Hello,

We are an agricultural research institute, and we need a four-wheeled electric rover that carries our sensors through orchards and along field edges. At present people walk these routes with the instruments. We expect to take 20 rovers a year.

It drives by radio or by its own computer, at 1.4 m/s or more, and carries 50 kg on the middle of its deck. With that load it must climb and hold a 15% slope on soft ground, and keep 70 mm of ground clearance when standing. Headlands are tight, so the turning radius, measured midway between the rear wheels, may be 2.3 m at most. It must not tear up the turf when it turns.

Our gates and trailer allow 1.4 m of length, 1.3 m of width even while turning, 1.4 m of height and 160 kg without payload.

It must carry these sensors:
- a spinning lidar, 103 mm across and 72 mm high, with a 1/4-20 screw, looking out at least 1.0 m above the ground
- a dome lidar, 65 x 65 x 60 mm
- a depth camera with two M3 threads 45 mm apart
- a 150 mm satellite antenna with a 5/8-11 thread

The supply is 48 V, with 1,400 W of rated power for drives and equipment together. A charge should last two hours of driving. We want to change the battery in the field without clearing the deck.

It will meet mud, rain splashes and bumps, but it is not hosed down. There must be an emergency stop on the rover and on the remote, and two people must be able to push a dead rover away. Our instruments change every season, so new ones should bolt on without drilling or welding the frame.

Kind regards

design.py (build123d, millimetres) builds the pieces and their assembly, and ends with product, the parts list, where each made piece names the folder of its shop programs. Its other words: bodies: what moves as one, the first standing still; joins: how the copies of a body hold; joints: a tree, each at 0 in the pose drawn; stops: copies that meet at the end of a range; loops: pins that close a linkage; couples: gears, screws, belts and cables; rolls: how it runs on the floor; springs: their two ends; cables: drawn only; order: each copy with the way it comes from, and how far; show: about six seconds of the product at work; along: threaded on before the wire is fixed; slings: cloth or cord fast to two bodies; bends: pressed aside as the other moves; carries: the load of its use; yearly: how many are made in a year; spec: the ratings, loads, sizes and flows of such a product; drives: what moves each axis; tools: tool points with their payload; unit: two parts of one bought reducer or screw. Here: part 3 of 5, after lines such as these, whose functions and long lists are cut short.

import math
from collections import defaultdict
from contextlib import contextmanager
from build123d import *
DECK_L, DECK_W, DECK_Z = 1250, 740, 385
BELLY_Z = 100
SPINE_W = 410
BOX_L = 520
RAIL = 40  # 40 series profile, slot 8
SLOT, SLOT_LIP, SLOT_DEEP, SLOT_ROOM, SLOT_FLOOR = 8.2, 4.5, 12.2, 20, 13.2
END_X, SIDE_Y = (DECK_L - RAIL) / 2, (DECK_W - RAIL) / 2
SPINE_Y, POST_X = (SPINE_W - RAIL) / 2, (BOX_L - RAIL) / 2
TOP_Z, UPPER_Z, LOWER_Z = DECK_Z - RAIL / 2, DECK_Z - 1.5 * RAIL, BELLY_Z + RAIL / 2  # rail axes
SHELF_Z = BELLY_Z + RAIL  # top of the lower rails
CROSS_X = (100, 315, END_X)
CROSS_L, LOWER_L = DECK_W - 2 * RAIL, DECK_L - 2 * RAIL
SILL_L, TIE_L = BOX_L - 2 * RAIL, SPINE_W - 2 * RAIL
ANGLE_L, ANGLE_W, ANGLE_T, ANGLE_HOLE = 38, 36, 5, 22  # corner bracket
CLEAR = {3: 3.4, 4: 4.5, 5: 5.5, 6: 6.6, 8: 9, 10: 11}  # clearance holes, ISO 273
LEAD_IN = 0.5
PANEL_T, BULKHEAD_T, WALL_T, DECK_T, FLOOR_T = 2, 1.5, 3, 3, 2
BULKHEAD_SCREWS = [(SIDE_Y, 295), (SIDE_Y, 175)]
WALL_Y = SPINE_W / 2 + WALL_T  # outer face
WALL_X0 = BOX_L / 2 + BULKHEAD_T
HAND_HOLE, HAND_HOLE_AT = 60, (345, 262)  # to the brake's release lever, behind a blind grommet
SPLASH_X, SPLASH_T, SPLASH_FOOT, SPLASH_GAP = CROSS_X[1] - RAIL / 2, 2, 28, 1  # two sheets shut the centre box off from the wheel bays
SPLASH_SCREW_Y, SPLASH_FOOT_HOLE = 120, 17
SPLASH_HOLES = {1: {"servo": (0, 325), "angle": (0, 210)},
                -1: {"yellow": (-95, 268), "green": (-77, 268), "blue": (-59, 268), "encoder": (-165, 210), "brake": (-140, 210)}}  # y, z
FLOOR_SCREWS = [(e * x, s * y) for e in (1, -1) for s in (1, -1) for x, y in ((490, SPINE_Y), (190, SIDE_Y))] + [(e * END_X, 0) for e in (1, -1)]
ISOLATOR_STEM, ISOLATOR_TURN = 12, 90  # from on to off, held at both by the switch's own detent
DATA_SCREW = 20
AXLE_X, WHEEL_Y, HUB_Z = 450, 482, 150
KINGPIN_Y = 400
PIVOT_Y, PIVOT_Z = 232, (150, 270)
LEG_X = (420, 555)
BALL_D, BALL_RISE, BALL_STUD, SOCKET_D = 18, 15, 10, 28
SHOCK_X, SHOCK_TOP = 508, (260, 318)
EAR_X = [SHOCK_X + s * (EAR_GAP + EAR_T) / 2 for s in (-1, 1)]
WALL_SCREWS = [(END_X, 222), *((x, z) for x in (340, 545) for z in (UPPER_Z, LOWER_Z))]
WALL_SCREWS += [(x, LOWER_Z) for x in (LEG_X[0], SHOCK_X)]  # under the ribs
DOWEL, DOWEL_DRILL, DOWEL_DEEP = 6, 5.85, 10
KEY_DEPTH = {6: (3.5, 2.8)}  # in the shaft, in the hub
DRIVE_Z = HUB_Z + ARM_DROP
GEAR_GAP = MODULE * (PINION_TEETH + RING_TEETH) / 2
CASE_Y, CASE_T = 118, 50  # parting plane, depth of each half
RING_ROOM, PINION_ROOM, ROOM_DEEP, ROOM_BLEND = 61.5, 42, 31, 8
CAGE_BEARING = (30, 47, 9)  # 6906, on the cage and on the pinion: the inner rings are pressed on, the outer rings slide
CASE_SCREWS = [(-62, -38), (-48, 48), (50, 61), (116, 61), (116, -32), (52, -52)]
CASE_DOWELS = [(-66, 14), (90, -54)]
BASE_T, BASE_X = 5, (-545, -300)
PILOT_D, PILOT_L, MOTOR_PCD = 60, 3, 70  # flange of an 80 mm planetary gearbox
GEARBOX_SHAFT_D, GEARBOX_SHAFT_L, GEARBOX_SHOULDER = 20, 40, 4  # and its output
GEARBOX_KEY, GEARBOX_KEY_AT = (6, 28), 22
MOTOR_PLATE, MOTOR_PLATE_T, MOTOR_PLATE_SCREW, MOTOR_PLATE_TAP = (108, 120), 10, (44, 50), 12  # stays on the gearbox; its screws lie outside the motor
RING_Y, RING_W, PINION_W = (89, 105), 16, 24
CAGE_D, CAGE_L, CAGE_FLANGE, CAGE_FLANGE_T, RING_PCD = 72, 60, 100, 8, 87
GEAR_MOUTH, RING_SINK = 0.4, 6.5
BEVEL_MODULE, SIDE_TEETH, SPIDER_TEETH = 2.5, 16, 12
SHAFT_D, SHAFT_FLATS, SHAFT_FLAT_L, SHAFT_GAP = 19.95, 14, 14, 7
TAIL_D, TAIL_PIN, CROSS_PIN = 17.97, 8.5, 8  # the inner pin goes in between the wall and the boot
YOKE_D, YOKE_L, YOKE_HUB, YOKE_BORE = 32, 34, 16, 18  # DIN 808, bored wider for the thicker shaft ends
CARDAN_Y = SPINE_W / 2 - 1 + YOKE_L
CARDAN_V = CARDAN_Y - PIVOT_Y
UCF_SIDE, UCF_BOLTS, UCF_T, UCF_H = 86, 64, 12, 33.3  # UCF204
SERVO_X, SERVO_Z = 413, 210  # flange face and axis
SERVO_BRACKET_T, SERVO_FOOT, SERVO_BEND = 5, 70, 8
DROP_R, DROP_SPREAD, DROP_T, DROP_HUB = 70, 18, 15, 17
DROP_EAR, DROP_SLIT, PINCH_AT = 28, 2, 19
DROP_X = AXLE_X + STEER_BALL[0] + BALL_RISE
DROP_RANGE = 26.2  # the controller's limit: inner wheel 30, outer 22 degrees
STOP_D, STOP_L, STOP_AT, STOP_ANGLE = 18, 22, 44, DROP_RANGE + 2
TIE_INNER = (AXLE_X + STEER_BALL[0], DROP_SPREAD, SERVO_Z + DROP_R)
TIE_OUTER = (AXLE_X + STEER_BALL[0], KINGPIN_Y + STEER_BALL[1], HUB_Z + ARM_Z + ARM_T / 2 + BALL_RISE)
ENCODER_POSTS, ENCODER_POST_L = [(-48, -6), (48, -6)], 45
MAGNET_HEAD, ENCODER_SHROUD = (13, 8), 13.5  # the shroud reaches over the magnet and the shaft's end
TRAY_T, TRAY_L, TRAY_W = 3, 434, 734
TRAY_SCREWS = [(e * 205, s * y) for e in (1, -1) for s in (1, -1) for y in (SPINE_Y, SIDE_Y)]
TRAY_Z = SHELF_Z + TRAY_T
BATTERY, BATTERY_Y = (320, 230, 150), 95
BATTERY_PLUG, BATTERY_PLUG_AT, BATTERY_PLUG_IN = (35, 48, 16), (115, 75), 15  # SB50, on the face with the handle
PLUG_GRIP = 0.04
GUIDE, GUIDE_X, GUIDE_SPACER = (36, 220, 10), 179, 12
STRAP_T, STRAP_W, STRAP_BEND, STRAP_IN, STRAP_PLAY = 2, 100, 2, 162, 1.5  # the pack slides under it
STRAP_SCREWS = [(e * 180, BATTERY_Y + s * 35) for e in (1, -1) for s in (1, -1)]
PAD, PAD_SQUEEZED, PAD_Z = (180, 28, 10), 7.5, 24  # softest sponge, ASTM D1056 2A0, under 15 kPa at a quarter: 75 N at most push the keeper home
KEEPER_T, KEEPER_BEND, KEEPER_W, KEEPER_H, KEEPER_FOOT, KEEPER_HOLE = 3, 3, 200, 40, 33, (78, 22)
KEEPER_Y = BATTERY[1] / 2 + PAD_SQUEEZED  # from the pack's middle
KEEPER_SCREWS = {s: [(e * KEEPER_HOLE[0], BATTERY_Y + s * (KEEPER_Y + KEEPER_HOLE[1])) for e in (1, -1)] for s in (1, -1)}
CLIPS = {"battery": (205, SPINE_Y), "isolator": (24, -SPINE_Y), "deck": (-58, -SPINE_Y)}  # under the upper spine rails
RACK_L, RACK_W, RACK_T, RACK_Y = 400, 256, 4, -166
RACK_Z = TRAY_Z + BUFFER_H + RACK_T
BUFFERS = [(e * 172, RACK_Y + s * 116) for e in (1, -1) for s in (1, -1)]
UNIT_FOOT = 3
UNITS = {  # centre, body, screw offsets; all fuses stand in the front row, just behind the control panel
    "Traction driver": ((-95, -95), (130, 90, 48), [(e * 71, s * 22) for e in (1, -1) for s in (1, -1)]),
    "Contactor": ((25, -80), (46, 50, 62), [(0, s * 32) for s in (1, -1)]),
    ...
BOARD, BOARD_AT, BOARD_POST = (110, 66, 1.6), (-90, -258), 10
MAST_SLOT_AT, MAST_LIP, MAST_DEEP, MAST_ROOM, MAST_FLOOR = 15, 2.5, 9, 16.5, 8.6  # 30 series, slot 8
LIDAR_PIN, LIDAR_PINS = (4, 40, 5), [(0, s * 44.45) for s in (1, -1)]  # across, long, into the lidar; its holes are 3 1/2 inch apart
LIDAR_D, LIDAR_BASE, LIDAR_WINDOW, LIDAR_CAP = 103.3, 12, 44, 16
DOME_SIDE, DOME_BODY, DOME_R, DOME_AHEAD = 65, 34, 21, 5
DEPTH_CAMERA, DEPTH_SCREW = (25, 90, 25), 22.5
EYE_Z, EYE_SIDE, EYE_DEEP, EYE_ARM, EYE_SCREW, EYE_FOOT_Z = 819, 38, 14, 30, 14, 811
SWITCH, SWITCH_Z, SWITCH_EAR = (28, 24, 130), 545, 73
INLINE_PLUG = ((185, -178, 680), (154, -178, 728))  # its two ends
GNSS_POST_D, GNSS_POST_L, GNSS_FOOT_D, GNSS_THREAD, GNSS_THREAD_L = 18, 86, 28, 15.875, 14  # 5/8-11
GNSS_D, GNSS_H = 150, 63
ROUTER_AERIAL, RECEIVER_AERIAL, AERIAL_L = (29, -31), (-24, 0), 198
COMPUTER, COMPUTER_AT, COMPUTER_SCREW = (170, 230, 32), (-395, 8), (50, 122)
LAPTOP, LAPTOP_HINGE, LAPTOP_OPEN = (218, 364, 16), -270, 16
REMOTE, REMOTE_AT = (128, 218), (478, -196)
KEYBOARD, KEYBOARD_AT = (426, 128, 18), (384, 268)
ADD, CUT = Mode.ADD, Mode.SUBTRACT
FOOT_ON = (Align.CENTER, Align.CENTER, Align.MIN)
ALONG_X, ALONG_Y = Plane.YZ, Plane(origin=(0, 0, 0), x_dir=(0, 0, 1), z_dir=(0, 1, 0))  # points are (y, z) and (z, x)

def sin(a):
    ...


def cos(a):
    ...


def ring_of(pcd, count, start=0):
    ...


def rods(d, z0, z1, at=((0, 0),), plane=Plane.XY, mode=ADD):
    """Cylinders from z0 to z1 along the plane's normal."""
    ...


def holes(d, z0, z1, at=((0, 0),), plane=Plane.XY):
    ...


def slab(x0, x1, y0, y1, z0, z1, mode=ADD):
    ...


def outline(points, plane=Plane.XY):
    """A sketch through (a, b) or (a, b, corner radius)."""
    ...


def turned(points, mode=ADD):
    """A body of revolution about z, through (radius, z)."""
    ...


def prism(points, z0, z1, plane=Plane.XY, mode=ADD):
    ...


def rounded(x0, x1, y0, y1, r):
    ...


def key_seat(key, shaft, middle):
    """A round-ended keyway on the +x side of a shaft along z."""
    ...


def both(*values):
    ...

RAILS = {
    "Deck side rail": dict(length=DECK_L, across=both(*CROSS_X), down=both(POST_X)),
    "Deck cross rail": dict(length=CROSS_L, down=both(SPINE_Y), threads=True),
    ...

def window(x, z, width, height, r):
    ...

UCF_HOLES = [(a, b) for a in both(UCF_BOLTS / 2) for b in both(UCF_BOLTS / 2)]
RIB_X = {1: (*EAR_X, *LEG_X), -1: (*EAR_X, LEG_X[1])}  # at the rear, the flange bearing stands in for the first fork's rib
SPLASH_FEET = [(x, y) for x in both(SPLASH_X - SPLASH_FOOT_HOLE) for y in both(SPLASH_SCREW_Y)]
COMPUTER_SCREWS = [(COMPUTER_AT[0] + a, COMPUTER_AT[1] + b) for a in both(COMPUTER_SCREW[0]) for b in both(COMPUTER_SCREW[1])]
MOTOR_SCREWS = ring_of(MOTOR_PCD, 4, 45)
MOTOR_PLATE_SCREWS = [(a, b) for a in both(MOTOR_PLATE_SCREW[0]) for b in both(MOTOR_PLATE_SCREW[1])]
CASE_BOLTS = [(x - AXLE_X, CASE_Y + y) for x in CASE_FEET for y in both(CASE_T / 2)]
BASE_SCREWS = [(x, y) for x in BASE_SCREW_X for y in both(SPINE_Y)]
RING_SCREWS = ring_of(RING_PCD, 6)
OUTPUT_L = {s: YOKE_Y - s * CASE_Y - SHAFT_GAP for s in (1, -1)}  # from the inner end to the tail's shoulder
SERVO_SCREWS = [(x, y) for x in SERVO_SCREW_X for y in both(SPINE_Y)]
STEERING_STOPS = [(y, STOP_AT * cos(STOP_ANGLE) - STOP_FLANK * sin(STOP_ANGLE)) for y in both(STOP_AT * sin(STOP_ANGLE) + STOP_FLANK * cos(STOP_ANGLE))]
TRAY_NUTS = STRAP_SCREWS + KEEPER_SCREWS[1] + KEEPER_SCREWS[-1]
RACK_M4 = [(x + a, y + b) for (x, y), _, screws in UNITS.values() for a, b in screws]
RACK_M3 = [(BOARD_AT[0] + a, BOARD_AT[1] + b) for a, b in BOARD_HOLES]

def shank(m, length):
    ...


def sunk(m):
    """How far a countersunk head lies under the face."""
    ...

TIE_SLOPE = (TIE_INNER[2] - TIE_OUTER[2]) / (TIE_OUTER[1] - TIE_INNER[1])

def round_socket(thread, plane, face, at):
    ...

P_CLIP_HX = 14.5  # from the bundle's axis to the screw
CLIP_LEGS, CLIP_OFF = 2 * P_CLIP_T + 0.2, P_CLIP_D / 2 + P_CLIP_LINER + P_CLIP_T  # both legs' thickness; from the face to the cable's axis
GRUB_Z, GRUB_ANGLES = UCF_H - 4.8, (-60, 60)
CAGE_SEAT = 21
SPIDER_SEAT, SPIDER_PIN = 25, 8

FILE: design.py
def make_differential_cage():
    flange = CASE_Y - RING_Y[1]
    with BuildPart() as cage:
        rods(CAGE_D, -CAGE_L / 2, CAGE_L / 2)
        rods(35, -ROOM_DEEP, ROOM_DEEP)
        rods(CAGE_BEARING[0], -ROOM_DEEP - CAGE_BEARING[2], ROOM_DEEP + CAGE_BEARING[2])
        rods(CAGE_FLANGE, flange - CAGE_FLANGE_T, flange)
        holes(6, flange - CAGE_FLANGE_T, flange, RING_SCREWS)
        prism(rounded(-SPIDER_SEAT, SPIDER_SEAT, -SPIDER_SEAT, SPIDER_SEAT, 12), -CAGE_SEAT, CAGE_SEAT, mode=CUT)
        slab(-14, 14, -CAGE_D, CAGE_D, -CAGE_SEAT, 2, CUT)
        holes(20.04, -CASE_T, CASE_T)
        holes(25.04, -CAGE_SEAT - 5, CAGE_SEAT + 5)
        rods(SPIDER_PIN, -SPIDER_SEAT - 1, SPIDER_SEAT + 1, plane=ALONG_X)
    return cage.part


def bevel_teeth(teeth, mate, back, phase):
    """A straight bevel gear whose cone's apex is the origin, with its back on z = back."""
    m, cone = BEVEL_MODULE, math.degrees(math.atan2(teeth, mate))
    far, toe = m * math.hypot(teeth, mate) / 2, 0.74

    def at(scale, up):
        return scale * (far * sin(cone) + up * cos(cone)), scale * (far * cos(cone) - up * sin(cone))

    with BuildPart() as gear:
        turned([(0, at(toe, -1.3 * m)[1]), at(toe, -1.3 * m), at(toe, 0.85 * m), at(1, 0.85 * m), at(1, -1.5 * m), (at(1, -1.5 * m)[0], back), (0, back)])
        widths = [(-1.2 * m, 0.5 * m), (-0.5 * m, 0.66 * m), (0, 0.86 * m), (0.9 * m, 1.36 * m)]
        sections = []
        for scale in (0.6, 1.1):
            corners = [(at(scale, up)[0], s * scale * w, at(scale, up)[1]) for s in (1, -1) for up, w in widths[::s]]
            sections.append(Face(Wire.make_polygon(corners)))
        gap = loft(sections, ruled=True, mode=Mode.PRIVATE)
        add([Rot(0, 0, 360 * (k + phase) / teeth) * gap for k in range(teeth)], mode=CUT)
    return gear.part


def make_side_gear():
    with BuildPart() as gear:
        add(bevel_teeth(SIDE_TEETH, SPIDER_TEETH, CAGE_SEAT - 0.05, 0))
        rods(25, CAGE_SEAT - 1, CAGE_SEAT + 4.9)
        rods(23, SHAFT_GAP + 1, CAGE_SEAT - 1)
        with BuildSketch():
            Circle(10.01)
            Rectangle(SHAFT_D + 1, SHAFT_FLATS + 0.06, mode=Mode.INTERSECT)
        extrude(amount=CAGE_SEAT, mode=CUT)
        holes(20.02, SHAFT_GAP + SHAFT_FLAT_L, CASE_T)
    return gear.part


def make_spider_gear():
    with BuildPart() as gear:
        add(bevel_teeth(SPIDER_TEETH, SIDE_TEETH, SPIDER_SEAT - 0.05, 0.5))
        holes(SPIDER_PIN + 0.05, 0, SPIDER_SEAT)
    return gear.part


# ================================================================ gear motors: the flange is z = 0, the shaft points to -z
GEARBOX_D, GEARBOX_L, MOTOR_D, MOTOR_L, BRAKE_L, ENCODER_L = 80, 84, 110, 92, 36, 18
MOTOR_END = GEARBOX_L + MOTOR_L
BRAKE_END = MOTOR_END + BRAKE_L
MOTOR_PLUG, MOTOR_PLUG_AT = (26, 14, 42), (8, MOTOR_D / 2 + 3, MOTOR_END - 41)  # its size; the middle of its inner end
BRAKE_SOCKET, ENCODER_SOCKET = (43.5, 0, MOTOR_END + 22), (22, 0, BRAKE_END + 11)
LEVER_AT, LEVER_SWING, LEVER_R, LEVER_W, LEVER_T, LEVER_STOP = 45, 30, 60, 10, 3, (5, 36)  # the brake's hand release


def gearbox(length):
    r = PILOT_D / 2 - 0.02
    turned([(0, -PILOT_L), (r - LEAD_IN, -PILOT_L), (r, LEAD_IN - PILOT_L), (r, 0), (GEARBOX_D / 2, 0), (GEARBOX_D / 2, length - 16), (0, length - 16)])
    prism(rounded(-42, 42, -42, 42, 12), length - 16, length)
    holes(6, 0, 12, MOTOR_SCREWS)
    holes(GEARBOX_SHAFT_D + 5.05, -PILOT_L, 30)
    holes(56.1, 22, 40)


def make_gearbox_shaft():
    with BuildPart() as shaft:
        turned([*shank(GEARBOX_SHAFT_D, GEARBOX_SHAFT_L), (0, 0)])
        rods(GEARBOX_SHAFT_D + 5, -GEARBOX_SHOULDER, 30)
        rods(56, 22.05, 39.95)
        key_seat(GEARBOX_KEY, GEARBOX_SHAFT_D, -GEARBOX_KEY_AT)
        holes(6, -GEARBOX_SHAFT_L, 16 - GEARBOX_SHAFT_L)
    return shaft.part


def make_drive_gearbox():
    with BuildPart() as case:
        gearbox(GEARBOX_L)
        holes(14.05, 40, GEARBOX_L)
    return case.part


def motor_plug_room(more, mode):
    (l, w, h), (x, y, z) = MOTOR_PLUG, MOTOR_PLUG_AT
    prism(window(y, z, w + more, h + more, 2), x, x + l, ALONG_X, mode)


def make_motor_plug():
    with BuildPart() as housing:
        motor_plug_room(PLUG_GRIP, ADD)
    return housing.part


def make_drive_motor():
    """Ribbed housing with both end shields and the socket's box."""
    a, b, (_, y, z) = GEARBOX_L, MOTOR_END, MOTOR_PLUG_AT
    with BuildPart() as motor:
        rods(MOTOR_D - 6, a, b)
        rods(MOTOR_D, a, a + 12)
        rods(MOTOR_D, b - 12, b)
        with PolarLocations(MOTOR_D / 2 - 2, 24), Locations((0, 0, (a + b) / 2)):
            Box(4, 3, MOTOR_L - 24)
        slab(-22, 22, y - 12, y + 11, z - 25, z + 25)
        motor_plug_room(0, CUT)
        holes(96, a + 8, b - 8)
        holes(14.05, a, b)
    return motor.part


def make_drive_stator():
    a, b = GEARBOX_L + 10, MOTOR_END - 10
    with BuildPart() as stator:
        turned([(31, a), (44, a, 3), (44, a + 10), (48, a + 10), (48, b - 10), (44, b - 10), (44, b, 3), (31, b), (31, b - 10), (29.5, b - 10), (29.5, a + 10), (31, a + 10)])
    return stator.part


def make_drive_rotor():
    """Sun shaft, magnet drum, brake disc and code wheel."""
    with BuildPart() as rotor:
        rods(14, 40.5, MOTOR_END)
        rods(20, GEARBOX_L + 8.1, MOTOR_END - 8.1)
        rods(58, GEARBOX_L + 20, MOTOR_END - 20)
        rods(11, MOTOR_END, BRAKE_END + 9)
        rods(60, MOTOR_END + 0.2, MOTOR_END + 5.8)
        rods(26, BRAKE_END + 5, BRAKE_END + 7)
    return rotor.part


def make_drive_brake():
    z, (d, r) = MOTOR_END, LEVER_STOP
    aside = math.degrees(math.asin((LEVER_W + d) / 2 / r))
    with BuildPart() as brake:
        rods(8, z, z + 6, ring_of(72, 3, 90))
        turned([(13, z + 6), (42, z + 6), (42, z + 11), (40, z + 11), (40, z + 11.5), (43.5, z + 11.5), (43.5, BRAKE_END, 2), (13, BRAKE_END)])
        rods(d, BRAKE_END, BRAKE_END + LEVER_T, [(r * cos(a), r * sin(a)) for a in (LEVER_AT - aside, LEVER_AT + LEVER_SWING + aside)])
        round_socket(12, ALONG_X, BRAKE_SOCKET[0], BRAKE_SOCKET[1:])
    return brake.part


def make_brake_lever():
    """Swung to its other stop, its cam holds the brake open and works a switch; the arm points along +x."""
    with BuildPart() as lever:
        rods(54, 0, LEVER_T)
        slab(0, LEVER_R, -LEVER_W / 2, LEVER_W / 2, 0, LEVER_T)
        rods(14, 0, 16, [(LEVER_R, 0)])
        holes(40.1, 0, LEVER_T)
    return lever.part


def make_drive_encoder():
    z = BRAKE_END
    with BuildPart() as encoder:
        turned([(17, z), (20, z), (20, z + LEVER_T + 0.1), (22, z + LEVER_T + 0.1), (22, z + ENCODER_L, 1), (0, z + ENCODER_L), (0, z + ENCODER_L - 3), (17, z + ENCODER_L - 3)])
        round_socket(12, ALONG_X, ENCODER_SOCKET[0], ENCODER_SOCKET[1:])
    return encoder.part


SERVO_GEARBOX_L, SERVO_L = 96, 186
SERVO_SOCKET = (30, 0, SERVO_L - 42)
ANGLE_SOCKET = 15


def make_steering_servo():
    with BuildPart() as servo:
        gearbox(SERVO_GEARBOX_L)
        prism(rounded(-30, 30, -30, 30, 7), SERVO_GEARBOX_L, SERVO_L - 22)
        rods(56, SERVO_L - 22, SERVO_L)
        round_socket(23, ALONG_X, SERVO_SOCKET[0], SERVO_SOCKET[1:])
    return servo.part


def make_steering_encoder():
    with BuildPart() as encoder:
        prism(rounded(-54, 54, -15, 15, 6), 0, 3)
        rods(30, -ENCODER_SHROUD, ANGLE_SOCKET)
        holes(GEARBOX_SHAFT_D + 0.6, -ENCODER_SHROUD, 0)
        holes(CLEAR[4], 0, 3, ENCODER_POSTS)
        round_socket(12, Plane.XY, ANGLE_SOCKET, (0, 0))
    return encoder.part


# ================================================================ electric units: each stands on z = 0
def footed(size, screws, fins=False, terminals=0):
    """A housing with screw feet; a terminal strip lies along its -y edge."""
    l, w, h = size
    with BuildPart() as unit:
        prism(rounded(-l / 2, l / 2, -w / 2, w / 2, 3), 0, h)
        xs, ys = [p[0] for p in screws], [p[1] for p in screws]
        prism(rounded(min(xs) - 6, max(xs) + 6, min(ys) - 6, max(ys) + 6, 3), 0, UNIT_FOOT)
        holes(CLEAR[4], 0, UNIT_FOOT, screws)
        if fins:
            with Locations((0, 10, h)), GridLocations(7, 1, int(l / 7) - 1, 1):
                Box(3.5, w - 19, 12, mode=CUT)
        if terminals:
            rods(7, h, h + TERMINAL_H, [terminal_at(size, k, terminals) for k in range(terminals)])
    return unit.part


TERMINAL_H = 4
CONVERTER = ("in +", "in -", "out +", "out -")
TERMINALS = {
    "Traction driver": ("encoder", "yellow", "green", "blue", "bus in", "bus out", "-", "+"),
    "Steering driver": ("-", "+", "bus in", "servo"),
    "Contactor": ("coil and mirror contact", "out", "in"),
    "Fuse block": ("blade feed", "voltmeter", "converters", "precharge", "main out", "battery", "charge"),
    "Converter 24 V": CONVERTER, "Converter 12 V": CONVERTER, "Converter 5 V": CONVERTER,
    "Minus bar": ("charger", "steering", "converters", "traction", "battery"),
    "Precharge resistor": ("in", "out"), "Precharge relay": ("coil", "in", "out"), "Inertial unit": ("bus in",),
    "Outlet block": ("12 V +", "12 V -", "5 V +", "5 V -", "lidars", "computer", "router", "switch", "hub"),
    "Charge diode": ("out", "in"),
}


def terminal_at(size, k, count):
    l, w, _ = size
    if w > 2 * l:
        return 0, (k - (count - 1) / 2) * w / count
    return (k - (count - 1) / 2) * (l - 4) / count, min(9 - w / 2, 0)


def electric_unit(name):
    _, size, screws = UNITS[name]
    return footed(size, screws, "driver" in name or "Converter" in name, len(TERMINALS[name]))


def battery_plug_room(more, mode):
    (l, w, h), (x, z), y = BATTERY_PLUG, BATTERY_PLUG_AT, BATTERY[1] / 2 - BATTERY_PLUG_IN
    prism(window(z, x, h + more, l + more, 2), y, y + w, ALONG_Y, mode)


def make_battery_plug():
    with BuildPart() as housing:
        battery_plug_room(PLUG_GRIP, ADD)
    return housing.part


def make_battery():
    l, w, h = BATTERY
    with BuildPart() as pack:
        prism(rounded(-l / 2, l / 2, -w / 2, w / 2, 8), 0, h)
        battery_plug_room(0, CUT)
        slab(-60, 60, w / 2, w / 2 + 30, 90, 104)
        slab(-48, 48, w / 2, w / 2 + 20, 90, 104, CUT)
    return pack.part


# ================================================================ panel controls: the panel's front is z = 0
def panel_body(collar, height, thread, behind, bore=0):
    with BuildPart() as body:
        turned([(0, -behind), (thread / 2, -behind), (thread / 2, 0), (collar / 2, 0), (collar / 2, height - 1), (collar / 2 - 1, height), (0, height)])
        if bore:
            holes(bore, 2, height)
    return body.part


def make_stop_body():
    return panel_body(29.5, 11, 22, 16, 18.1)


def make_stop_head():
    with BuildPart() as head:
        turned([(0, 7), (9, 7), (9, 20), (15, 20), (20, 27), (20, 38, 2), (16, 39), (15, 38), (0, 38.5)])
    return head.part


STOP_BLOCK, ISOLATOR_BLOCK = (30, 38, 47), (50, 64, 68)  # wide, high, behind the panel's front


def contact_block(width, height, behind):
    with BuildPart() as block:
        slab(-width / 2, width / 2, -height / 2, height / 2, -behind, -10)
        holes(22, -16, -10)
    return block.part


def make_isolator():
    return panel_body(38, 5, 22, 16, ISOLATOR_STEM)


def make_isolator_knob():
    with BuildPart() as knob:
        turned([(0, 5.1), (16, 5.1), (16, 17, 2), (0, 17)])
        rods(ISOLATOR_STEM - 0.1, 2, 5.1)
        prism(rounded(-4, 4, -16, 16, 3), 17, 27)
    return knob.part


def make_signal_lamp():
    with BuildPart() as lamp:
        turned([(0, -42), (10, -42), (10, -20), (11, -20), (11, 0), (14.5, 0), (14.5, 3, 1), (8, 5), (0, 5.5)])
    return lamp.part


def make_voltmeter():
    with BuildPart() as meter:
        prism(rounded(-24.5, 24.5, -14.5, 14.5, 1), 0, 2.5)
        slab(-22.5, 22.5, -13, 13, -20, 0)
        slab(-16, 16, -9, 9, 1.5, 2.5, CUT)
        for s in (1, -1):
            prism([(s * 22.5, -PANEL_T), (s * 23.2, -PANEL_T), (s * 22.5, -9)], -4, 4, Plane.XZ)
    return meter.part


def make_voltmeter_window():
    with BuildPart() as glass:
        slab(-16, 16, -9, 9, 1.5, 2.5)
    return glass.part


def make_data_socket():
    with BuildPart() as socket:
        prism([(-27, -4, 4), (0, -17, 14), (27, -4, 4), (27, 4, 4), (0, 17, 14), (-27, 4, 4)], 0, 2)
        turned([(0, -28), (11.8, -28), (11.8, 0), (14, 0), (14, 7, 1.5), (0, 7)])
        slab(-10, 10, 12, 17, 2, 7)
        holes(CLEAR[4], 0, 2, [(x, 0) for x in both(DATA_SCREW)])
    return socket.part


def make_charging_socket():
    """Its three contacts are sleeves, sunk where no finger reaches: plus, minus, and the pilot that the charger's plug ties to minus."""
    with BuildPart() as socket:
        turned([(0, -30), (15, -30), (15, 0), (27, 0), (27, 6, 1), (22, 6), (22, 18), (17, 18), (17, 42), (14, 42), (14, 20), (11.5, 20), (11.5, 40), (0, 40)])
        holes(4.2, 22, 40, ring_of(13, 3))
    return socket.part


def make_socket_cap():
    with BuildPart() as cap:
        turned([(22, 6), (27, 6), (27, 22), (25.5, 24), (25, 56, 4), (0, 57), (0, 54.5), (22.5, 53.5), (22, 22)])
        with PolarLocations(25.4, 12), Locations((0, 0, 38)):
            Box(1.6, 2, 24)
    return cap.part


# ================================================================ sensors
def make_lidar_body():
    """Base, spindle and cap of the spinning lidar."""
    r, top = LIDAR_D / 2, LIDAR_BASE + LIDAR_WINDOW
    with BuildPart() as body:
        turned([(0, 0), (r, 0, 1), (r, LIDAR_BASE), (6, LIDAR_BASE), (6, top), (r, top), (r, top + LIDAR_CAP, 4), (0, top + LIDAR_CAP)])
        holes(6.35, 0, 8)
        holes(LIDAR_PIN[0] + 0.3, 0, LIDAR_PIN[2] + 1, LIDAR_PINS)
    return body.part


def make_lidar_window():
    with BuildPart() as glass:
        rods(LIDAR_D - 1, LIDAR_BASE, LIDAR_BASE + LIDAR_WINDOW)
        holes(LIDAR_D - 6, 0, 80)
    return glass.part


def make_lidar_scanner():
    z0, z1 = LIDAR_BASE + 0.1, LIDAR_BASE + LIDAR_WINDOW - 0.1
    with BuildPart() as scanner:
        rods(88, z0, z1)
        slab(30, 50, -40, 40, z0 + 4, z1 - 4, CUT)
        rods(24, 30, 35, [(y, (z0 + z1) / 2) for y in both(14)], ALONG_X)
        holes(12.05, z0, z1)
    return scanner.part


def make_dome_lidar():
    h = DOME_SIDE / 2
    with BuildPart() as body:
        prism(rounded(-h, h, -h, h, 5), 0, DOME_BODY - 6)
        turned([(0, DOME_BODY - 6), (h - 1, DOME_BODY - 6), (DOME_R + 4, DOME_BODY), (DOME_R + 3, DOME_BODY + 4), (0, DOME_BODY + 4)])
        with Locations((0, 0, 6)), GridLocations(6.2, DOME_SIDE, 9, 2):
            Box(3, 12, DOME_BODY, align=FOOT_ON, mode=CUT)
        rods(13, -h - 36, -h, [(-12, 9)], ALONG_X)
        prism(window(0, 15, DOME_SIDE - 18, 14, 2), h - 1, h, ALONG_X, CUT)
    return body.part


def make_lidar_dome():
    with BuildPart() as dome:
        with Locations((0, 0, DOME_BODY + 4)):
            Sphere(DOME_R)
        slab(-DOME_R, DOME_R, -DOME_R, DOME_R, 0, DOME_BODY + 4, CUT)
    return dome.part


def make_depth_camera():
    """Its back lies on x = 0."""
    l, w, h = DEPTH_CAMERA
    with BuildPart() as camera:
        prism(rounded(-w / 2, w / 2, -h / 2, h / 2, 5), 0, l, ALONG_X)
        holes(9, l - 1, l, [(y, 0) for y in (-32, -17, 3, 32)], ALONG_X)
        holes(3, 0, 5, [(y, 0) for y in both(DEPTH_SCREW)], ALONG_X)
        camera_plug_shell(0, CUT)
    return camera.part


CAMERA_PLUG = (6.4, 12, 22)  # USB-C, hanging from the depth camera
CAMERA_PLUG_AT = (DEPTH_CAMERA[0] / 2, 30, -DEPTH_CAMERA[2] / 2)


def camera_plug_shell(more, mode):
    x, y, z = CAMERA_PLUG_AT
    prism(window(x, y, 2.4 + more, 8.25 + more, 1.1), z, z + 6.6, mode=mode)


def make_camera_plug():
    (l, w, h), (x, y, z) = CAMERA_PLUG, CAMERA_PLUG_AT
    with BuildPart() as body:
        prism(window(x, y, l, w, 2.5), z - h, z)
        camera_plug_shell(PLUG_GRIP, ADD)
    return body.part


def make_mast_camera():
    h = EYE_SIDE / 2
    with BuildPart() as camera:
        prism(rounded(-h, h, -h, h, 2), 0, EYE_DEEP - 1, ALONG_X)
        rods(17, 0, EYE_DEEP + 12, plane=ALONG_X)
        rods(13, 0, EYE_DEEP + 26, plane=ALONG_X)
        holes(3.2, 0, EYE_DEEP, [(0, z) for z in both(EYE_SCREW)], ALONG_X)
    return camera.part


PORTS = [-49 + 14 * k for k in range(8)]


def make_network_switch():
    """Its back lies on y = 0, the ports face -y."""
    l, w, h = SWITCH
    with BuildPart() as box:
        slab(-l / 2, l / 2, -w, 0, -h / 2, h / 2)
        slab(-9, 9, -3, 0, -SWITCH_EAR - 8, SWITCH_EAR + 8)
        holes(CLEAR[6], -3, 0, [(z, 0) for z in both(SWITCH_EAR)], ALONG_Y)
        for z in PORTS:
            slab(-10, 4, -w, 8 - w, z - 4.5, z + 4.5, CUT)
    return box.part


def plain_box(size, r=3):
    with BuildPart() as box:
        prism(rounded(-size[0] / 2, size[0] / 2, -size[1] / 2, size[1] / 2, r), 0, size[2])
    return box.part


PLUG_L = math.dist(*INLINE_PLUG)


def make_plug_terminal():
    with BuildPart() as block:
        prism(rounded(-8, 8, -7, 7, 2), 0, PLUG_L / 2 - 4)
    return block.part


def make_plug_barrel():
    with BuildPart() as barrel:
        turned([(0, PLUG_L / 2 - 4), (6.5, PLUG_L / 2 - 4), (6.5, PLUG_L - 10), (4, PLUG_L), (0, PLUG_L)])
    return barrel.part


def make_satellite_antenna():
    r = GNSS_D / 2
    with BuildPart() as antenna:
        with BuildSketch(Plane.XZ):
            with BuildLine():
                Polyline((0, GNSS_H), (0, 0), (24, 0), (29, 3), (38, 20), (r - 8, 26), (r - 1, 33), (r - 1, 39))
                ThreePointArc((r - 1, 39), (r - 8, 47), (r - 22, 54))
                ThreePointArc((r - 22, 54), (27, GNSS_H - 2.3), (0, GNSS_H))
            make_face()
        revolve(axis=Axis.Z)
        holes(GNSS_THREAD, 0, GNSS_THREAD_L + 3)
    return antenna.part


def make_antenna_bumper():
    r = GNSS_D / 2
    with BuildPart() as ring:
        turned([(r - 1, 33.5), (r + 0.8, 33.5, 1), (r + 0.8, 38.5, 1), (r - 1, 38.5)])
    return ring.part

def radio_box(size, screw, aerial):
    """Its antenna screws straight onto the SMA socket on top."""
    with BuildPart() as box:
        add(footed(size, [(0, y) for y in both(screw)]))
        rods(6.35, size[2], size[2] + 6, [aerial])
    return box.part


def make_rod_antenna():
    with BuildPart() as rod:
        turned([(0, 0), (5.5, 0), (5.5, 30), (4.8, 34), (4.5, AERIAL_L, 1.5), (0, AERIAL_L)])
        holes(6.35, 0, 7)
    return rod.part


def make_computer():
    return footed(COMPUTER, [(x - COMPUTER_AT[0], y - COMPUTER_AT[1]) for x, y in COMPUTER_SCREWS])


# ================================================================ what lies on the deck
def make_laptop():
    """Half closed; the hinge edge is x = 0."""
    l, w, t = LAPTOP
    with BuildPart() as laptop:
        prism(rounded(-l, 0, -w / 2, w / 2, 7), 0, t)
        slab(-135, -25, -w / 2 + 18, w / 2 - 18, t - 1, t, CUT)
        rods(10, 45 - w / 2, w / 2 - 45, [(t + 2, -6)], ALONG_Y)
        lid = Plane((-4, 0, t + 2), x_dir=(cos(LAPTOP_OPEN), 0, -sin(LAPTOP_OPEN)), z_dir=(sin(LAPTOP_OPEN), 0, cos(LAPTOP_OPEN)))
        prism(rounded(4 - l, 0, -w / 2, w / 2, 7), 0, 5, lid)
    return laptop.part


def make_keyboard():
    l, w, h = KEYBOARD
    with BuildPart() as board:
        prism(rounded(-l / 2, l / 2, -w / 2, w / 2, 8), 0, h - 5)
        with Locations((0, 0, h - 5)), GridLocations(19, 19, 21, 6):
            Box(15, 15, 4, align=FOOT_ON)
    return board.part


def make_knife():
    with BuildPart() as knife:
        prism([(-42, -9, 6), (42, -9, 3), (42, 9, 3), (-42, 9, 6)], 0, 13)
        prism([(42, -6), (70, -6), (62, 6), (42, 6)], 5, 8)
    return knife.part


REMOTE_Z = (6, 52, 97, 136, 156)  # shell, seam, top, guard underside, guard top


def remote_plan(less=0, corner=22):
    l, w = REMOTE[0] / 2 - less, REMOTE[1] / 2 - less
    quarter = [(l, w - corner, 5), (l - corner, w, 5)]
    half = quarter + [(-a, b, r) for a, b, r in quarter[::-1]]
    return half + [(-a, -b, r) for a, b, r in half]


def make_remote_base():
    z0, z1 = REMOTE_Z[:2]
    with BuildPart() as base:
        loft([outline(remote_plan(8), Plane.XY.offset(z0)).faces()[0], outline(remote_plan(1), Plane.XY.offset(z1)).faces()[0]])
        posts = [(x, y) for x in both(REMOTE[0] / 2 - 22) for y in both(REMOTE[1] / 2 - 14)]
        rods(15, 0, z1 - 4, posts)
        rods(24, -REMOTE[1] / 2 - 6, -REMOTE[1] / 2 + 12, [(27, 10)], ALONG_Y)
        holes(16, -REMOTE[1] / 2 - 6, -REMOTE[1] / 2 - 2, [(27, 10)], ALONG_Y)
        rods(8, z0, z1 - 2, [(x, y) for x in both(REMOTE[0] / 2 - 6) for y in (0, *both(REMOTE[1] / 2 - 28))])
        for y in both(42):
            slab(REMOTE[0] / 2 - 7, REMOTE[0], y - 24, y + 24, 14, 40, CUT)
    return base.part


REMOTE_KEYS = (-18, 8)


def make_remote_shell():
    z0, z1 = REMOTE_Z[1:3]
    l, w = REMOTE[0] / 2, REMOTE[1] / 2
    with BuildPart() as shell:
        prism(remote_plan(), z0, z1)
        for s in (1, -1):
            slab(-34, 26, s * w, s * (w - 4), z0 + 3, z1 - 6, CUT)
            slab(l - 2, l, s * 6, s * 78, z0 + 5, z1 - 6, CUT)
    return shell.part


def make_remote_key():
    with BuildPart() as key:
        prism(rounded(-10, 10, -10, 10, 2), 0, 6)
        turned([(0, 6), (7, 6), (7, 9), (5.5, 9), (5, 8), (0, 8.5)])
    return key.part


def make_remote_top():
    """Desk with joysticks and display, under two guard rails."""
    z0, z1, z2 = REMOTE_Z[2:]
    l, w = REMOTE[0] / 2, REMOTE[1] / 2
    with BuildPart() as top:
        prism(remote_plan(3), z0, z0 + 3)
        for s in (1, -1):
            guard = [(l + 8, 28, 5), (l + 8, w + 14, 40), (-l - 14, w + 14, 40), (-l - 14, 28, 5), (-l + 6, 28, 5), (-l + 6, w - 8, 22), (l - 12, w - 8, 22), (l - 12, 28, 5)]
            rail_bar = extrude(outline([(a, s * b, r) for a, b, r in guard], Plane.XY.offset(z1)), amount=z2 - z1, dir=(0, 0, 1), mode=Mode.PRIVATE)
            add(fillet_all_round(rail_bar, 4.5))
            for x in (-32, 8):  # lugs for the neck strap
                prism(window(x + 12, (z1 + z2) / 2, 26, 4, 1.5), -s * (w - 10), -s * (w - 6), Plane.XZ)
            rods(14, z0, z1 + 5, [(x, s * (w - 8)) for x in both(l - 24)] + [(l - 10, s * 42), (4 - l, s * 42)])
            with Locations((10, s * 52, z0)):
                Cone(22, 9, 24, align=FOOT_ON)
            rods(16, z0, z1, [(10, s * 52)])
        prism([(-l + 14, z0), (-12, z0), (-l + 22, z2 - 8), (-l + 14, z2 - 8)], -40, 40, Plane.XZ)
        rods(9, z0, z0 + 22, [(40, y) for y in (-22, 0, 22)])
    return top.part


def fillet_all_round(bar, radius):
    solid = bar.solids()[0]
    levels = solid.edges().group_by(Axis.Z)
    return solid.fillet(radius, levels[0] + levels[-1])


def knob(d, height):
    with BuildPart() as piece:
        turned([(0, 0), (d / 2 - 3, 0), (d / 2 - 3, 4), (d / 2, 4), (d / 2, height, 3), (0, height)])
    return piece.part


# ================================================================ where each copy goes, and in which order
X, Y, Z, O = Vector(1, 0, 0), Vector(0, 1, 0), Vector(0, 0, 1), Vector(0, 0, 0)
PLACES, BODIES = defaultdict(list), defaultdict(list, frame=[])
JOINS, JOINTS, LOOPS, STOPS, SPRINGS, BENDS, SLINGS, ORDER = [], [], [], [], [], [], [], []
STEPS, SLOTS = [ORDER], []
CORNERS = {(1, 1): "front left", (1, -1): "front right", (-1, 1): "rear left", (-1, -1): "rear right"}
SIDES = {1: "left", -1: "right"}


def xyz(v):
    return [round(c, 4) + 0.0 for c in Vector(v)]


def at(origin, z=Z, x=None):
    z = Vector(z)
    return Plane(Vector(origin), x_dir=x or (Y if abs(z.X) > 0.9 else X), z_dir=z).location


def flat(origin, x=X, y=Y):
    return at(origin, x.cross(y), x)


def fit(name, place, body="frame"):
    PLACES[name].append(place)
    BODIES[body].append(f"{name}-{len(PLACES[name])}")
    return BODIES[body][-1]


def put(copies, way=Z, travel=60, path=None):
    step = {"put": [copies] if isinstance(copies, str) else list(copies)}
    if STEPS[-1]:
        step |= {"path": [xyz(move) for move in path]} if path else {"from": xyz(way), "travel": travel}
    STEPS[-1].append(step)
    return copies


@contextmanager
def bench(name, way=Z, travel=100, path=None):
    """What is put inside is built aside, and goes in as one."""
    STEPS.append([])
    yield STEPS[-1]
    steps = STEPS.pop()
    STEPS[-1].append({"group": name, "steps": steps})
    put("@" + name, way, travel, path)


def join(how, first, *others):
    JOINS.extend([first, other, how] for other in others)


def joint(name, kind, on, moves, place, axis, **more):
    JOINTS.append({"name": name, "type": kind, "on": on, "moves": moves, "at": xyz(place), "axis": xyz(axis), **more})


def screws(name, points, out, body="frame", travel=None):
    """Fasteners whose bearing faces lie at these points, put in from `out`."""
    length = name.rpartition("x")[2]
    return put([fit(name, at(p, out), body) for p in points], out, travel or (int(length) if length.isdigit() else 10) + 6)


def clinch(m, sheet, points, out):
    join("press", sheet, *screws(f"Clinch nut M{m}", points, out))


def slotted(name, centre, along, y, way, travel, length=None, side=RAIL, place=None):
    """A rail, with the nuts that are slid into it first."""
    with bench(f"{name} {len(PLACES[name]) + 1} with nuts".lower(), way, travel) as steps:
        copy = put(fit(name, place or flat(centre, along, y)))
    SLOTS.append((Vector(centre), along, length or RAILS[name]["length"], side, steps))
    return copy


def nuts_under(points, out, name, lip=SLOT_LIP):
    for p in map(Vector, points):
        inside = p - out * lip
        _, along, length, _, steps = next(r for r in SLOTS if all(abs((inside - r[0]).dot(a)) < (r[2] if abs(a.dot(r[1])) > 0.5 else r[3]) / 2 for a in (X, Y, Z)))
        if len(steps) == 1:
            steps.append({"put": [], "from": xyz(along), "travel": length + 20})
        steps[1]["put"].append(fit(name, at(inside, out, along)))


def screw_to_rails(points, out, clamped, name="Button screw M6x12", mast=False, travel=None):
    """Screws through `clamped` millimetres into slot nuts; the points lie on the rails' faces."""
    thread = name.split()[-1].partition("x")[0]
    nuts_under(points, out, *((f"Mast nut {thread}", MAST_LIP) if mast else (f"Slot nut {thread}", SLOT_LIP)))
    return screws(name, [Vector(p) + out * clamped for p in points], out, travel=travel)


HEAD_SEAT = RAIL / 2 - SLOT_DEEP  # from a rail's axis to the floor of its slot


def lower_frame():
    put(fit("Floor pan", flat((0, 0, BELLY_Z - FLOOR_T / 2))))
    for s in SIDES:
        slotted("Lower spine rail", (0, s * SPINE_Y, LOWER_Z), X, Y, Z, 60)
        slotted("Sill", (0, s * SIDE_Y, LOWER_Z), X, Y, Z, 60)
    for e in (1, -1):
        slotted("End tie", (e * END_X, 0, LOWER_Z), Y, -X, Z, 60)
    screw_to_rails([(x, y, BELLY_Z) for x, y in FLOOR_SCREWS], -Z, FLOOR_T)
    for e, s in CORNERS:
        for name, x, y in (("End post", END_X, SPINE_Y), ("Box post", POST_X, SIDE_Y)):
            slotted(name, (e * x, s * y, BELLY_Z + RAILS[name]["length"] / 2), Z, X * e, X * e, 60)
            screws("Cap screw M8x50", [(e * (x + HEAD_SEAT), s * y, LOWER_Z)], X * e)
        corner = Vector(e * LOWER_L / 2, s * TIE_L / 2, LOWER_Z)
        put(fit("Corner bracket", at(corner, Y * -s, X * -e)), Z, 60)
        screw_to_rails([corner - X * e * ANGLE_HOLE], Y * -s, ANGLE_T, "Button screw M6x16", travel=70)
        screw_to_rails([corner - Y * s * ANGLE_HOLE], X * -e, ANGLE_T, "Button screw M6x16", travel=70)


def bearing(name, place, inner_body, outer_body, way):
    rings = [fit(f"{name} inner", place, inner_body), fit(f"{name} outer", place, outer_body)]
    return put(rings, way, 70)


def gearbox_key(motor, body, way, travel):
    put(fit("Key 6x28", motor * Pos(GEARBOX_SHAFT_D / 2 - KEY_DEPTH[6][0], 0, -GEARBOX_KEY_AT), body), way, travel)


DRIVE_FACE = Vector(GEAR_GAP - AXLE_X, CASE_Y - CASE_T, DRIVE_Z)  # of the case, on the pinion's axis
DRIVE_PLACE = at(DRIVE_FACE - Y * MOTOR_PLATE_T, -Y, X)


def on_motor(*p):
    return (DRIVE_PLACE * Pos(*p)).position


def gear_motor():
    """It comes out of the pinion within the room to the wall, and up through the rear deck; the case stays shut."""
    motor, flange = DRIVE_PLACE, DRIVE_PLACE.position
    with bench("drive motor", path=[Y * (MOTOR_PLATE_T - GEARBOX_SHAFT_L - 1), Z * 250]):  # flange sealant on both faces of its plate
        put([*(fit(name, motor) for name in ("Drive gearbox", "Drive motor", "Drive stator", "Drive brake", "Drive encoder")),
             fit("Drive shaft", motor, "gearbox shaft"), fit("Drive rotor", motor, "rotor"), fit("Brake lever", motor * Pos(Z=BRAKE_END) * Rot(Z=LEVER_AT), "brake lever")])
        gearbox_key(motor, "gearbox shaft", X, 20)
        put(fit("Motor plate", at(flange, Y)), Y, 50)
        screws("Countersunk screw M6x20", [DRIVE_FACE + X * a + Z * b - Y * sunk(6) for a, b in MOTOR_SCREWS], Y)
    screws("Cap screw M6x20", [flange + X * a + Z * b for a, b in MOTOR_PLATE_SCREWS], -Y)
    join("press", "Drive motor-1", put(fit("Motor plug", motor), X, 20))
    screws("Round plug M12", [on_motor(*p) + X for p in (BRAKE_SOCKET, ENCODER_SOCKET)], X, travel=10)
    joint("gearbox shaft", "hinge", "frame", "gearbox shaft", on_motor(0, 0, 15), Y)
    joint("rotor", "hinge", "frame", "rotor", on_motor(0, 0, GEARBOX_L + MOTOR_L / 2), Y)
    joint("brake release", "hinge", "frame", "brake lever", on_motor(0, 0, BRAKE_END), -Y, range=[0, LEVER_SWING], holds_by=["Brake lever-1", "Drive brake-1"])
    STOPS.extend({"joint": "brake release", "at": angle, "between": ["Brake lever-1", "Drive brake-1"]} for angle in (0, LEVER_SWING))


def transaxle():
    middle = Vector(-AXLE_X, CASE_Y, DRIVE_Z)
    frame = at(middle, -Y, X)

    def point(a, b, depth):
        return middle + X * a + Z * b - Y * depth

    def press_bearings(shaft, x, body):
        for way in (1, -1):
            inner, _ = bearing("Cage bearing", at(point(x, 0, way * ROOM_DEEP), Y * -way), body, "frame", Y * -way)
            join("press", shaft, inner)

    with bench("transaxle", Z, 250):
        case = put(fit("Gear case", frame))
        with bench("gear set", Y, 80):  # both shafts go in together, in mesh
            with bench("differential"):
                cage, *_ = put([fit("Differential cage", frame, "cage"), *(fit("Side gear", at(middle, Y * s), f"{side} output") for s, side in SIDES.items()),
                                *(fit("Spider gear", at(middle, X * e, Y), f"spider {k}") for k, e in ((1, 1), (2, -1)))])
                put(fit("Ring gear", at(point(0, 0, CASE_Y - RING_Y[1]), -Y), "cage"), -Y, 40)
                screws("Cap screw M6x16", [point(a, b, CASE_Y - RING_Y[0] - RING_SINK) for a, b in RING_SCREWS], -Y, "cage", 50)
                press_bearings(cage, 0, "cage")
            with bench("pinion", X, 30):
                press_bearings(put(fit("Pinion", at(DRIVE_FACE, Y), "pinion")), GEAR_GAP, "pinion")
        join("press", case, *screws("Dowel 6x16", [point(a, b, DOWEL_DEEP - 1) for a, b in CASE_DOWELS], Y))
        cover = put(fit("Gear cover", frame), Y, 60)  # packed with grease; flange sealant on the parting face
        screws("Cap screw M6x65", [point(a, b, -CASE_T) for a, b in CASE_SCREWS], Y)
        for half, way in ((case, 1), (cover, -1)):
            join("press", half, put(fit("Shaft seal", at(point(0, 0, way * CASE_T), Y * way)), Y * -way, 20))
        put(fit("Transaxle base", flat((0, 0, SHELF_Z + BASE_T / 2))), -Z, 30)
        screws("Cap screw M8x16", [(x, y, SHELF_Z) for x, y in CASE_BOLTS], -Z)
    screw_to_rails([(x, y, SHELF_Z) for x, y in BASE_SCREWS], Z, BASE_T, "Button screw M6x16")
    joint("axle", "hinge", "frame", "cage", middle, Y)
    joint("pinion", "hinge", "frame", "pinion", point(GEAR_GAP, 0, 0), Y)
    gear_motor()
    for s, side in SIDES.items():
        put(fit(f"{side.capitalize()} output shaft", at(middle + Y * s * SHAFT_GAP, Y * s), f"{side} output"), Y * s, OUTPUT_L[s] + 20)
        joint(f"{side} output", "hinge", "cage", f"{side} output", middle + Y * s * CAGE_SEAT, Y)
    for k, e in ((1, 1), (2, -1)):
        joint(f"spider {k}", "hinge", "cage", f"spider {k}", middle + X * e * SPIDER_SEAT, X * e)


def tie_ends(s):
    inner, outer = (Vector(x, s * y, z) for x, y, z in (TIE_INNER, TIE_OUTER))
    return inner, outer, (outer - inner).normalized()


def ball_joint(kind, centre, stud_way, shank_way, stud_body, socket_body):
    opening = (stud_way - shank_way * stud_way.dot(shank_way)).normalized()
    return [fit(f"{kind} socket", at(centre, opening, shank_way), socket_body), fit(f"{kind} stud", at(centre, stud_way), stud_body)]


def steering():
    face = Vector(SERVO_X, 0, SERVO_Z)
    servo, web = at(face, X, Z), face - X * SERVO_BRACKET_T
    with bench("steering servo", Z, 200):
        put(fit("Servo bracket", Location()))
        posts = [web + Y * a + Z * b for a, b in ENCODER_POSTS]
        screws("Encoder spacer", posts, -X)
        screws("Nut M4", [p + X * SERVO_BRACKET_T for p in posts], X)
        stops = [web + Y * a + Z * b for a, b in STEERING_STOPS]
        screws("Steering stop", stops, -X)
        screws("Hex bolt M8x40", [p - X * STOP_L for p in stops], -X)
        screws("Lock nut M8", [p + X * SERVO_BRACKET_T for p in stops], X)
        put([fit("Steering servo", servo), fit("Servo shaft", servo, "drop arm")], X, 60)
        screws("Cap screw M6x16", [web + Y * a + Z * b for a, b in MOTOR_SCREWS], -X)
        gearbox_key(servo, "drop arm", Z, 70)
        hub = Vector(DROP_X + DROP_T / 2, 0, SERVO_Z)
        join("clamp", put(fit("Drop arm", at(hub, X, Z), "drop arm"), -X, 60), "Servo shaft-1")
        screws("Cap screw M6x30", [hub - Z * PINCH_AT - Y * DROP_HUB], -Y, "drop arm")
        screws("Encoder magnet", [face - X * GEARBOX_SHAFT_L], -X, "drop arm")
        put(fit("Steering encoder", at(web - X * ENCODER_POST_L, -X, -Y)), -X, 20)
        screws("Cap screw M4x10", [p - X * (ENCODER_POST_L + 3) for p in posts], -X)
        screws("Round plug M12", [web - X * (ENCODER_POST_L + ANGLE_SOCKET + 1)], -X, travel=10)
        screws("Round plug M23", [(servo * Pos(*SERVO_SOCKET)).position + Z], Z, travel=10)
        for s in SIDES:
            inner, _, along = tie_ends(s)
            put(ball_joint("Rod end", inner, X, along, "drop arm", f"{SIDES[s]} tie rod"), -X, 40)
            screws("Lock nut M10", [inner + X * (BALL_RISE + DROP_T)], X, "drop arm")
    screw_to_rails([(x, y, SHELF_Z) for x, y in SERVO_SCREWS], Z, SERVO_BRACKET_T, "Button screw M6x16")
    joint("steering", "hinge", "frame", "drop arm", face, X, range=[-DROP_RANGE, DROP_RANGE])


def battery_keeper(s):
    face, out = Vector(0, BATTERY_Y + s * KEEPER_Y, TRAY_Z), Y * s
    with bench(f"{SIDES[s]} battery keeper", path=[out * 200] if s > 0 else [out * 20, Z * 60]):
        angle = put(fit("Battery keeper", at(face, Z, out)))
        join("glue", angle, put(fit("Battery pad", flat(face - out * PAD[2] / 2 + Z * PAD_Z, X, Z)), -out, 20))
    screws("Button screw M6x12", [(x, y, TRAY_Z + KEEPER_T) for x, y in KEEPER_SCREWS[s]], Z)


def power():
    with bench("tray", Z, 260):
        tray = put(fit("Tray", flat((0, 0, TRAY_Z - TRAY_T / 2))))
        clinch(6, tray, [(x, y, SHELF_Z) for x, y in TRAY_NUTS], -Z)
        screws("Rubber mount", [(x, y, TRAY_Z) for x, y in BUFFERS], Z)
        screws("Button screw M6x10", [(x, y, SHELF_Z) for x, y in BUFFERS], -Z)
    screw_to_rails([(x, y, SHELF_Z) for x, y in TRAY_SCREWS], Z, TRAY_T, "Button screw M6x14")
    put([fit("Battery guide", at((e * GUIDE_X, BATTERY_Y, TRAY_Z + GUIDE[2] / 2), Z, X * e)) for e in (1, -1)], Z, 30)
    screws("Guide spacer", [(x, y, TRAY_Z) for x, y in STRAP_SCREWS], Z)
    put(fit("Battery strap", at((0, BATTERY_Y, TRAY_Z + GUIDE[2]))), Z, 170)
    screws("Button screw M6x20", [(x, y, TRAY_Z + GUIDE[2] + STRAP_T) for x, y in STRAP_SCREWS], Z)
    battery_keeper(-1)
    with bench("electronics", Z, 220):
        put(fit("Electronics plate", flat((0, 0, RACK_Z - RACK_T / 2))))
        put([fit(name, at((*place, RACK_Z))) for name, (place, _, _) in UNITS.items()], Z, 80)
        screws("Cap screw M4x8", [(x, y, RACK_Z + UNIT_FOOT) for x, y in RACK_M4], Z)
        screws("Board spacer", [(x, y, RACK_Z) for x, y in RACK_M3], Z)
        put(fit("Control board", at((*BOARD_AT, RACK_Z + BOARD_POST))), Z, 60)
        screws("Cap screw M3x6", [(x, y, RACK_Z + BOARD_POST + BOARD[2]) for x, y in RACK_M3], Z)
    screws("Button screw M6x10", [(x, y, RACK_Z) for x, y in BUFFERS], Z)


def battery():
    """It goes in last, through the left side."""
    place = at((0, BATTERY_Y, TRAY_Z))
    pack = put(fit("Battery", place), Y, 420)
    battery_keeper(1)
    join("press", pack, put(fit("Battery plug", place), Y, 40))


def wall(e, s):
    """One wheel bay's wall, with its forks, damper ears, ribs and bulkhead MIG welded on; forks and ears are then drilled in line."""
    out, name, seat = Y * s, CORNERS[e, s], Vector(-AXLE_X, s * SPINE_W / 2, DRIVE_Z)
    if e < 0:  # the flange bearing hangs on its shaft, which centres it, and is bolted only when the wall is tight
        put([fit("Flange bearing", at(seat, -out)), fit("Flange bearing ring", at(seat, -out, Z), f"{SIDES[s]} output")], out, 60)
    with bench(f"{name} wall", out, 220):
        sheet = put(fit("Front wall" if e > 0 else "Rear wall", flat(out * (WALL_Y - WALL_T / 2), X * e, Z)))
        join("weld", sheet, *put([fit("Pivot bracket", at((e * x, s * WALL_Y, z), out)) for x in LEG_X for z in PIVOT_Z], out, 50))
        for x in EAR_X:
            join("weld", sheet, put(fit("Damper ear", flat((e * x, s * SHOCK_TOP[0], SHOCK_TOP[1]), out, Z)), out, 70))
        for x in RIB_X[e]:
            join("weld", sheet, put(fit("Wall rib", flat((e * x, s * SPINE_W / 2, 0), -out, Z)), -out, 30))
        join("weld", sheet, put(fit("Bulkhead", flat(X * e * (WALL_X0 - BULKHEAD_T / 2), out, Z)), X * -e, 30))
        if e > 0:
            mouth_at = Vector(TIE_INNER[0], s * SPINE_W / 2, TIE_INNER[2] - TIE_SLOPE * (SPINE_W / 2 - TIE_INNER[1]))
            join("glue", sheet, put(fit("Tie rod gaiter", at(mouth_at, -out, X * s)), -out, 30))
        else:
            join("snap", sheet, *screws("Blind grommet", [(-HAND_HOLE_AT[0], s * (WALL_Y - WALL_T / 2), HAND_HOLE_AT[1])], out))
    screw_to_rails([(e * x, s * SPINE_W / 2, z) for x, z in WALL_SCREWS if z < UPPER_Z], out, WALL_T, "Button screw M8x14")
    screw_to_rails([(e * BOX_L / 2, s * y, z) for y, z in BULKHEAD_SCREWS], X * e, BULKHEAD_T)
    if e < 0:
        screws("Hex bolt M10x25", [seat + X * a + Z * b + out * WALL_T for a, b in UCF_HOLES], out)
        put([fit("Flange nut M10", at(seat + X * a + Z * b - out * UCF_T, -out)) for a, b in UCF_HOLES], path=[out * -14, Z * 200])  # their serrations hold them while the bolts are turned
        for way in (Z * cos(angle) + X * sin(angle) for angle in GRUB_ANGLES):
            screws("Set screw M6x5", [seat - out * GRUB_Z + way * (SHAFT_D / 2 + 5)], way, f"{SIDES[s]} output")


def splash_walls():
    for e, name in ((1, "Front splash wall"), (-1, "Rear splash wall")):
        feet = [Vector(x, y, BELLY_Z) for x, y in SPLASH_FEET if x * e > 0]
        with bench(name.lower(), Z, 300):
            sheet = put(fit(name, at((e * SPLASH_X, 0, BELLY_Z), Z, X * -e)))
            clinch(6, sheet, [p + Z * SPLASH_T for p in feet], Z)
            join("snap", sheet, *screws("Small grommet", [(e * (SPLASH_X - SPLASH_T / 2), y, z) for y, z in SPLASH_HOLES[e].values()], X * e))
        screws("Button screw M6x10", [p - Z * FLOOR_T for p in feet], -Z)


def upper_frame():
    for s in SIDES:
        slotted("Upper spine rail", (0, s * SPINE_Y, UPPER_Z), X, Y, Z, 60)
        screw_to_rails([(e * x, s * SPINE_W / 2, z) for e in (1, -1) for x, z in WALL_SCREWS if z == UPPER_Z], Y * s, WALL_T, "Button screw M8x14")
    for x in both(*CROSS_X):
        slotted("Deck cross rail", (x, 0, TOP_Z), Y, -X, Z, 60)
    screws("Cap screw M8x90", [(x, y, TOP_Z + HEAD_SEAT) for x in both(END_X) for y in both(SPINE_Y)], Z)
    crossings = [Vector(x, y, TOP_Z + HEAD_SEAT) for x in both(*CROSS_X[:2]) for y in both(SPINE_Y)]
    nuts_under([(p.X, p.Y, DECK_Z - RAIL) for p in crossings], Z, "Slot nut M8")
    screws("Safety washer M8", crossings, Z, travel=20)
    screws("Cap screw M8x40", [p + Z * 0.8 for p in crossings], Z)
    for e in (1, -1):
        screw_to_rails([(e * SPLASH_X, y, TOP_Z) for y in both(SPLASH_SCREW_Y)], X * -e, SPLASH_T)
    for x, y in CLIPS.values():
        loop = Vector(x, y, UPPER_Z - RAIL / 2)
        foot, path = loop - X * P_CLIP_HX, [Z * -22, Y * math.copysign(300, y)]
        put([fit(name, at(loop, -Z, -X)) for name in ("Cable clip", "Cable clip liner")], path=path)
        nuts_under([foot], -Z, "Slot nut M6")
        for name, under in (("Washer M6", CLIP_LEGS), ("Button screw M6x14", CLIP_LEGS + 1.6)):
            put(fit(name, at(foot - Z * under, -Z)), path=path)
    for s in SIDES:
        side = slotted("Deck side rail", (0, s * SIDE_Y, TOP_Z), X * s, Y * s, Y * s, 60)
        screws("Cap screw M8x50", [(x, s * (SIDE_Y + HEAD_SEAT), TOP_Z) for x in both(*CROSS_X)], Y * s)
        screws("Cap screw M8x50", [(x, s * SIDE_Y, TOP_Z + HEAD_SEAT) for x in both(POST_X)], Z)
        for e in (1, -1):
            join("press", side, *screws("Rail cap", [(e * DECK_L / 2, s * SIDE_Y, TOP_Z)], X * e))


def half_shaft(s):
    side, out = SIDES[s], Y * s
    inner, outer = Vector(-AXLE_X, s * CARDAN_Y, DRIVE_Z), Vector(-AXLE_X, s * (KINGPIN_Y + CARDAN_V), HUB_Z)
    along = (outer - inner).normalized()
    yokes, boots = ([fit(name, at(inner, -out), f"{side} output"), fit(name, at(outer, out), f"rear {side} wheel")] for name in ("Cardan yoke", "Cardan boot"))
    crosses = [fit("Cardan cross", at(place, along), f"{side} {end} cross") for place, end in ((inner, "inner"), (outer, "outer"))]
    shaft = fit("Cardan shaft", at(inner, along), f"{side} half shaft")
    put([*yokes, *crosses, shaft, *boots], out, 40)
    BENDS.extend([boot, shaft] for boot in boots)
    cross_pin = put(fit("Cross pin", at(inner - out * (YOKE_L - TAIL_PIN) - X * 15, X), f"{side} output"), X, 36)
    join("press", cross_pin, yokes[0], f"{side.capitalize()} output shaft-1")
    joint(f"{side} inner cross", "hinge", f"{side} output", f"{side} inner cross", inner, X)
    joint(f"{side} half shaft", "hinge", f"{side} inner cross", f"{side} half shaft", inner, along.cross(X))
    joint(f"{side} outer cross", "hinge", f"{side} half shaft", f"{side} outer cross", outer, along.cross(X))
    LOOPS.append({"between": [f"{side} outer cross", f"rear {side} wheel"], "at": xyz(outer), "axis": xyz(X)})
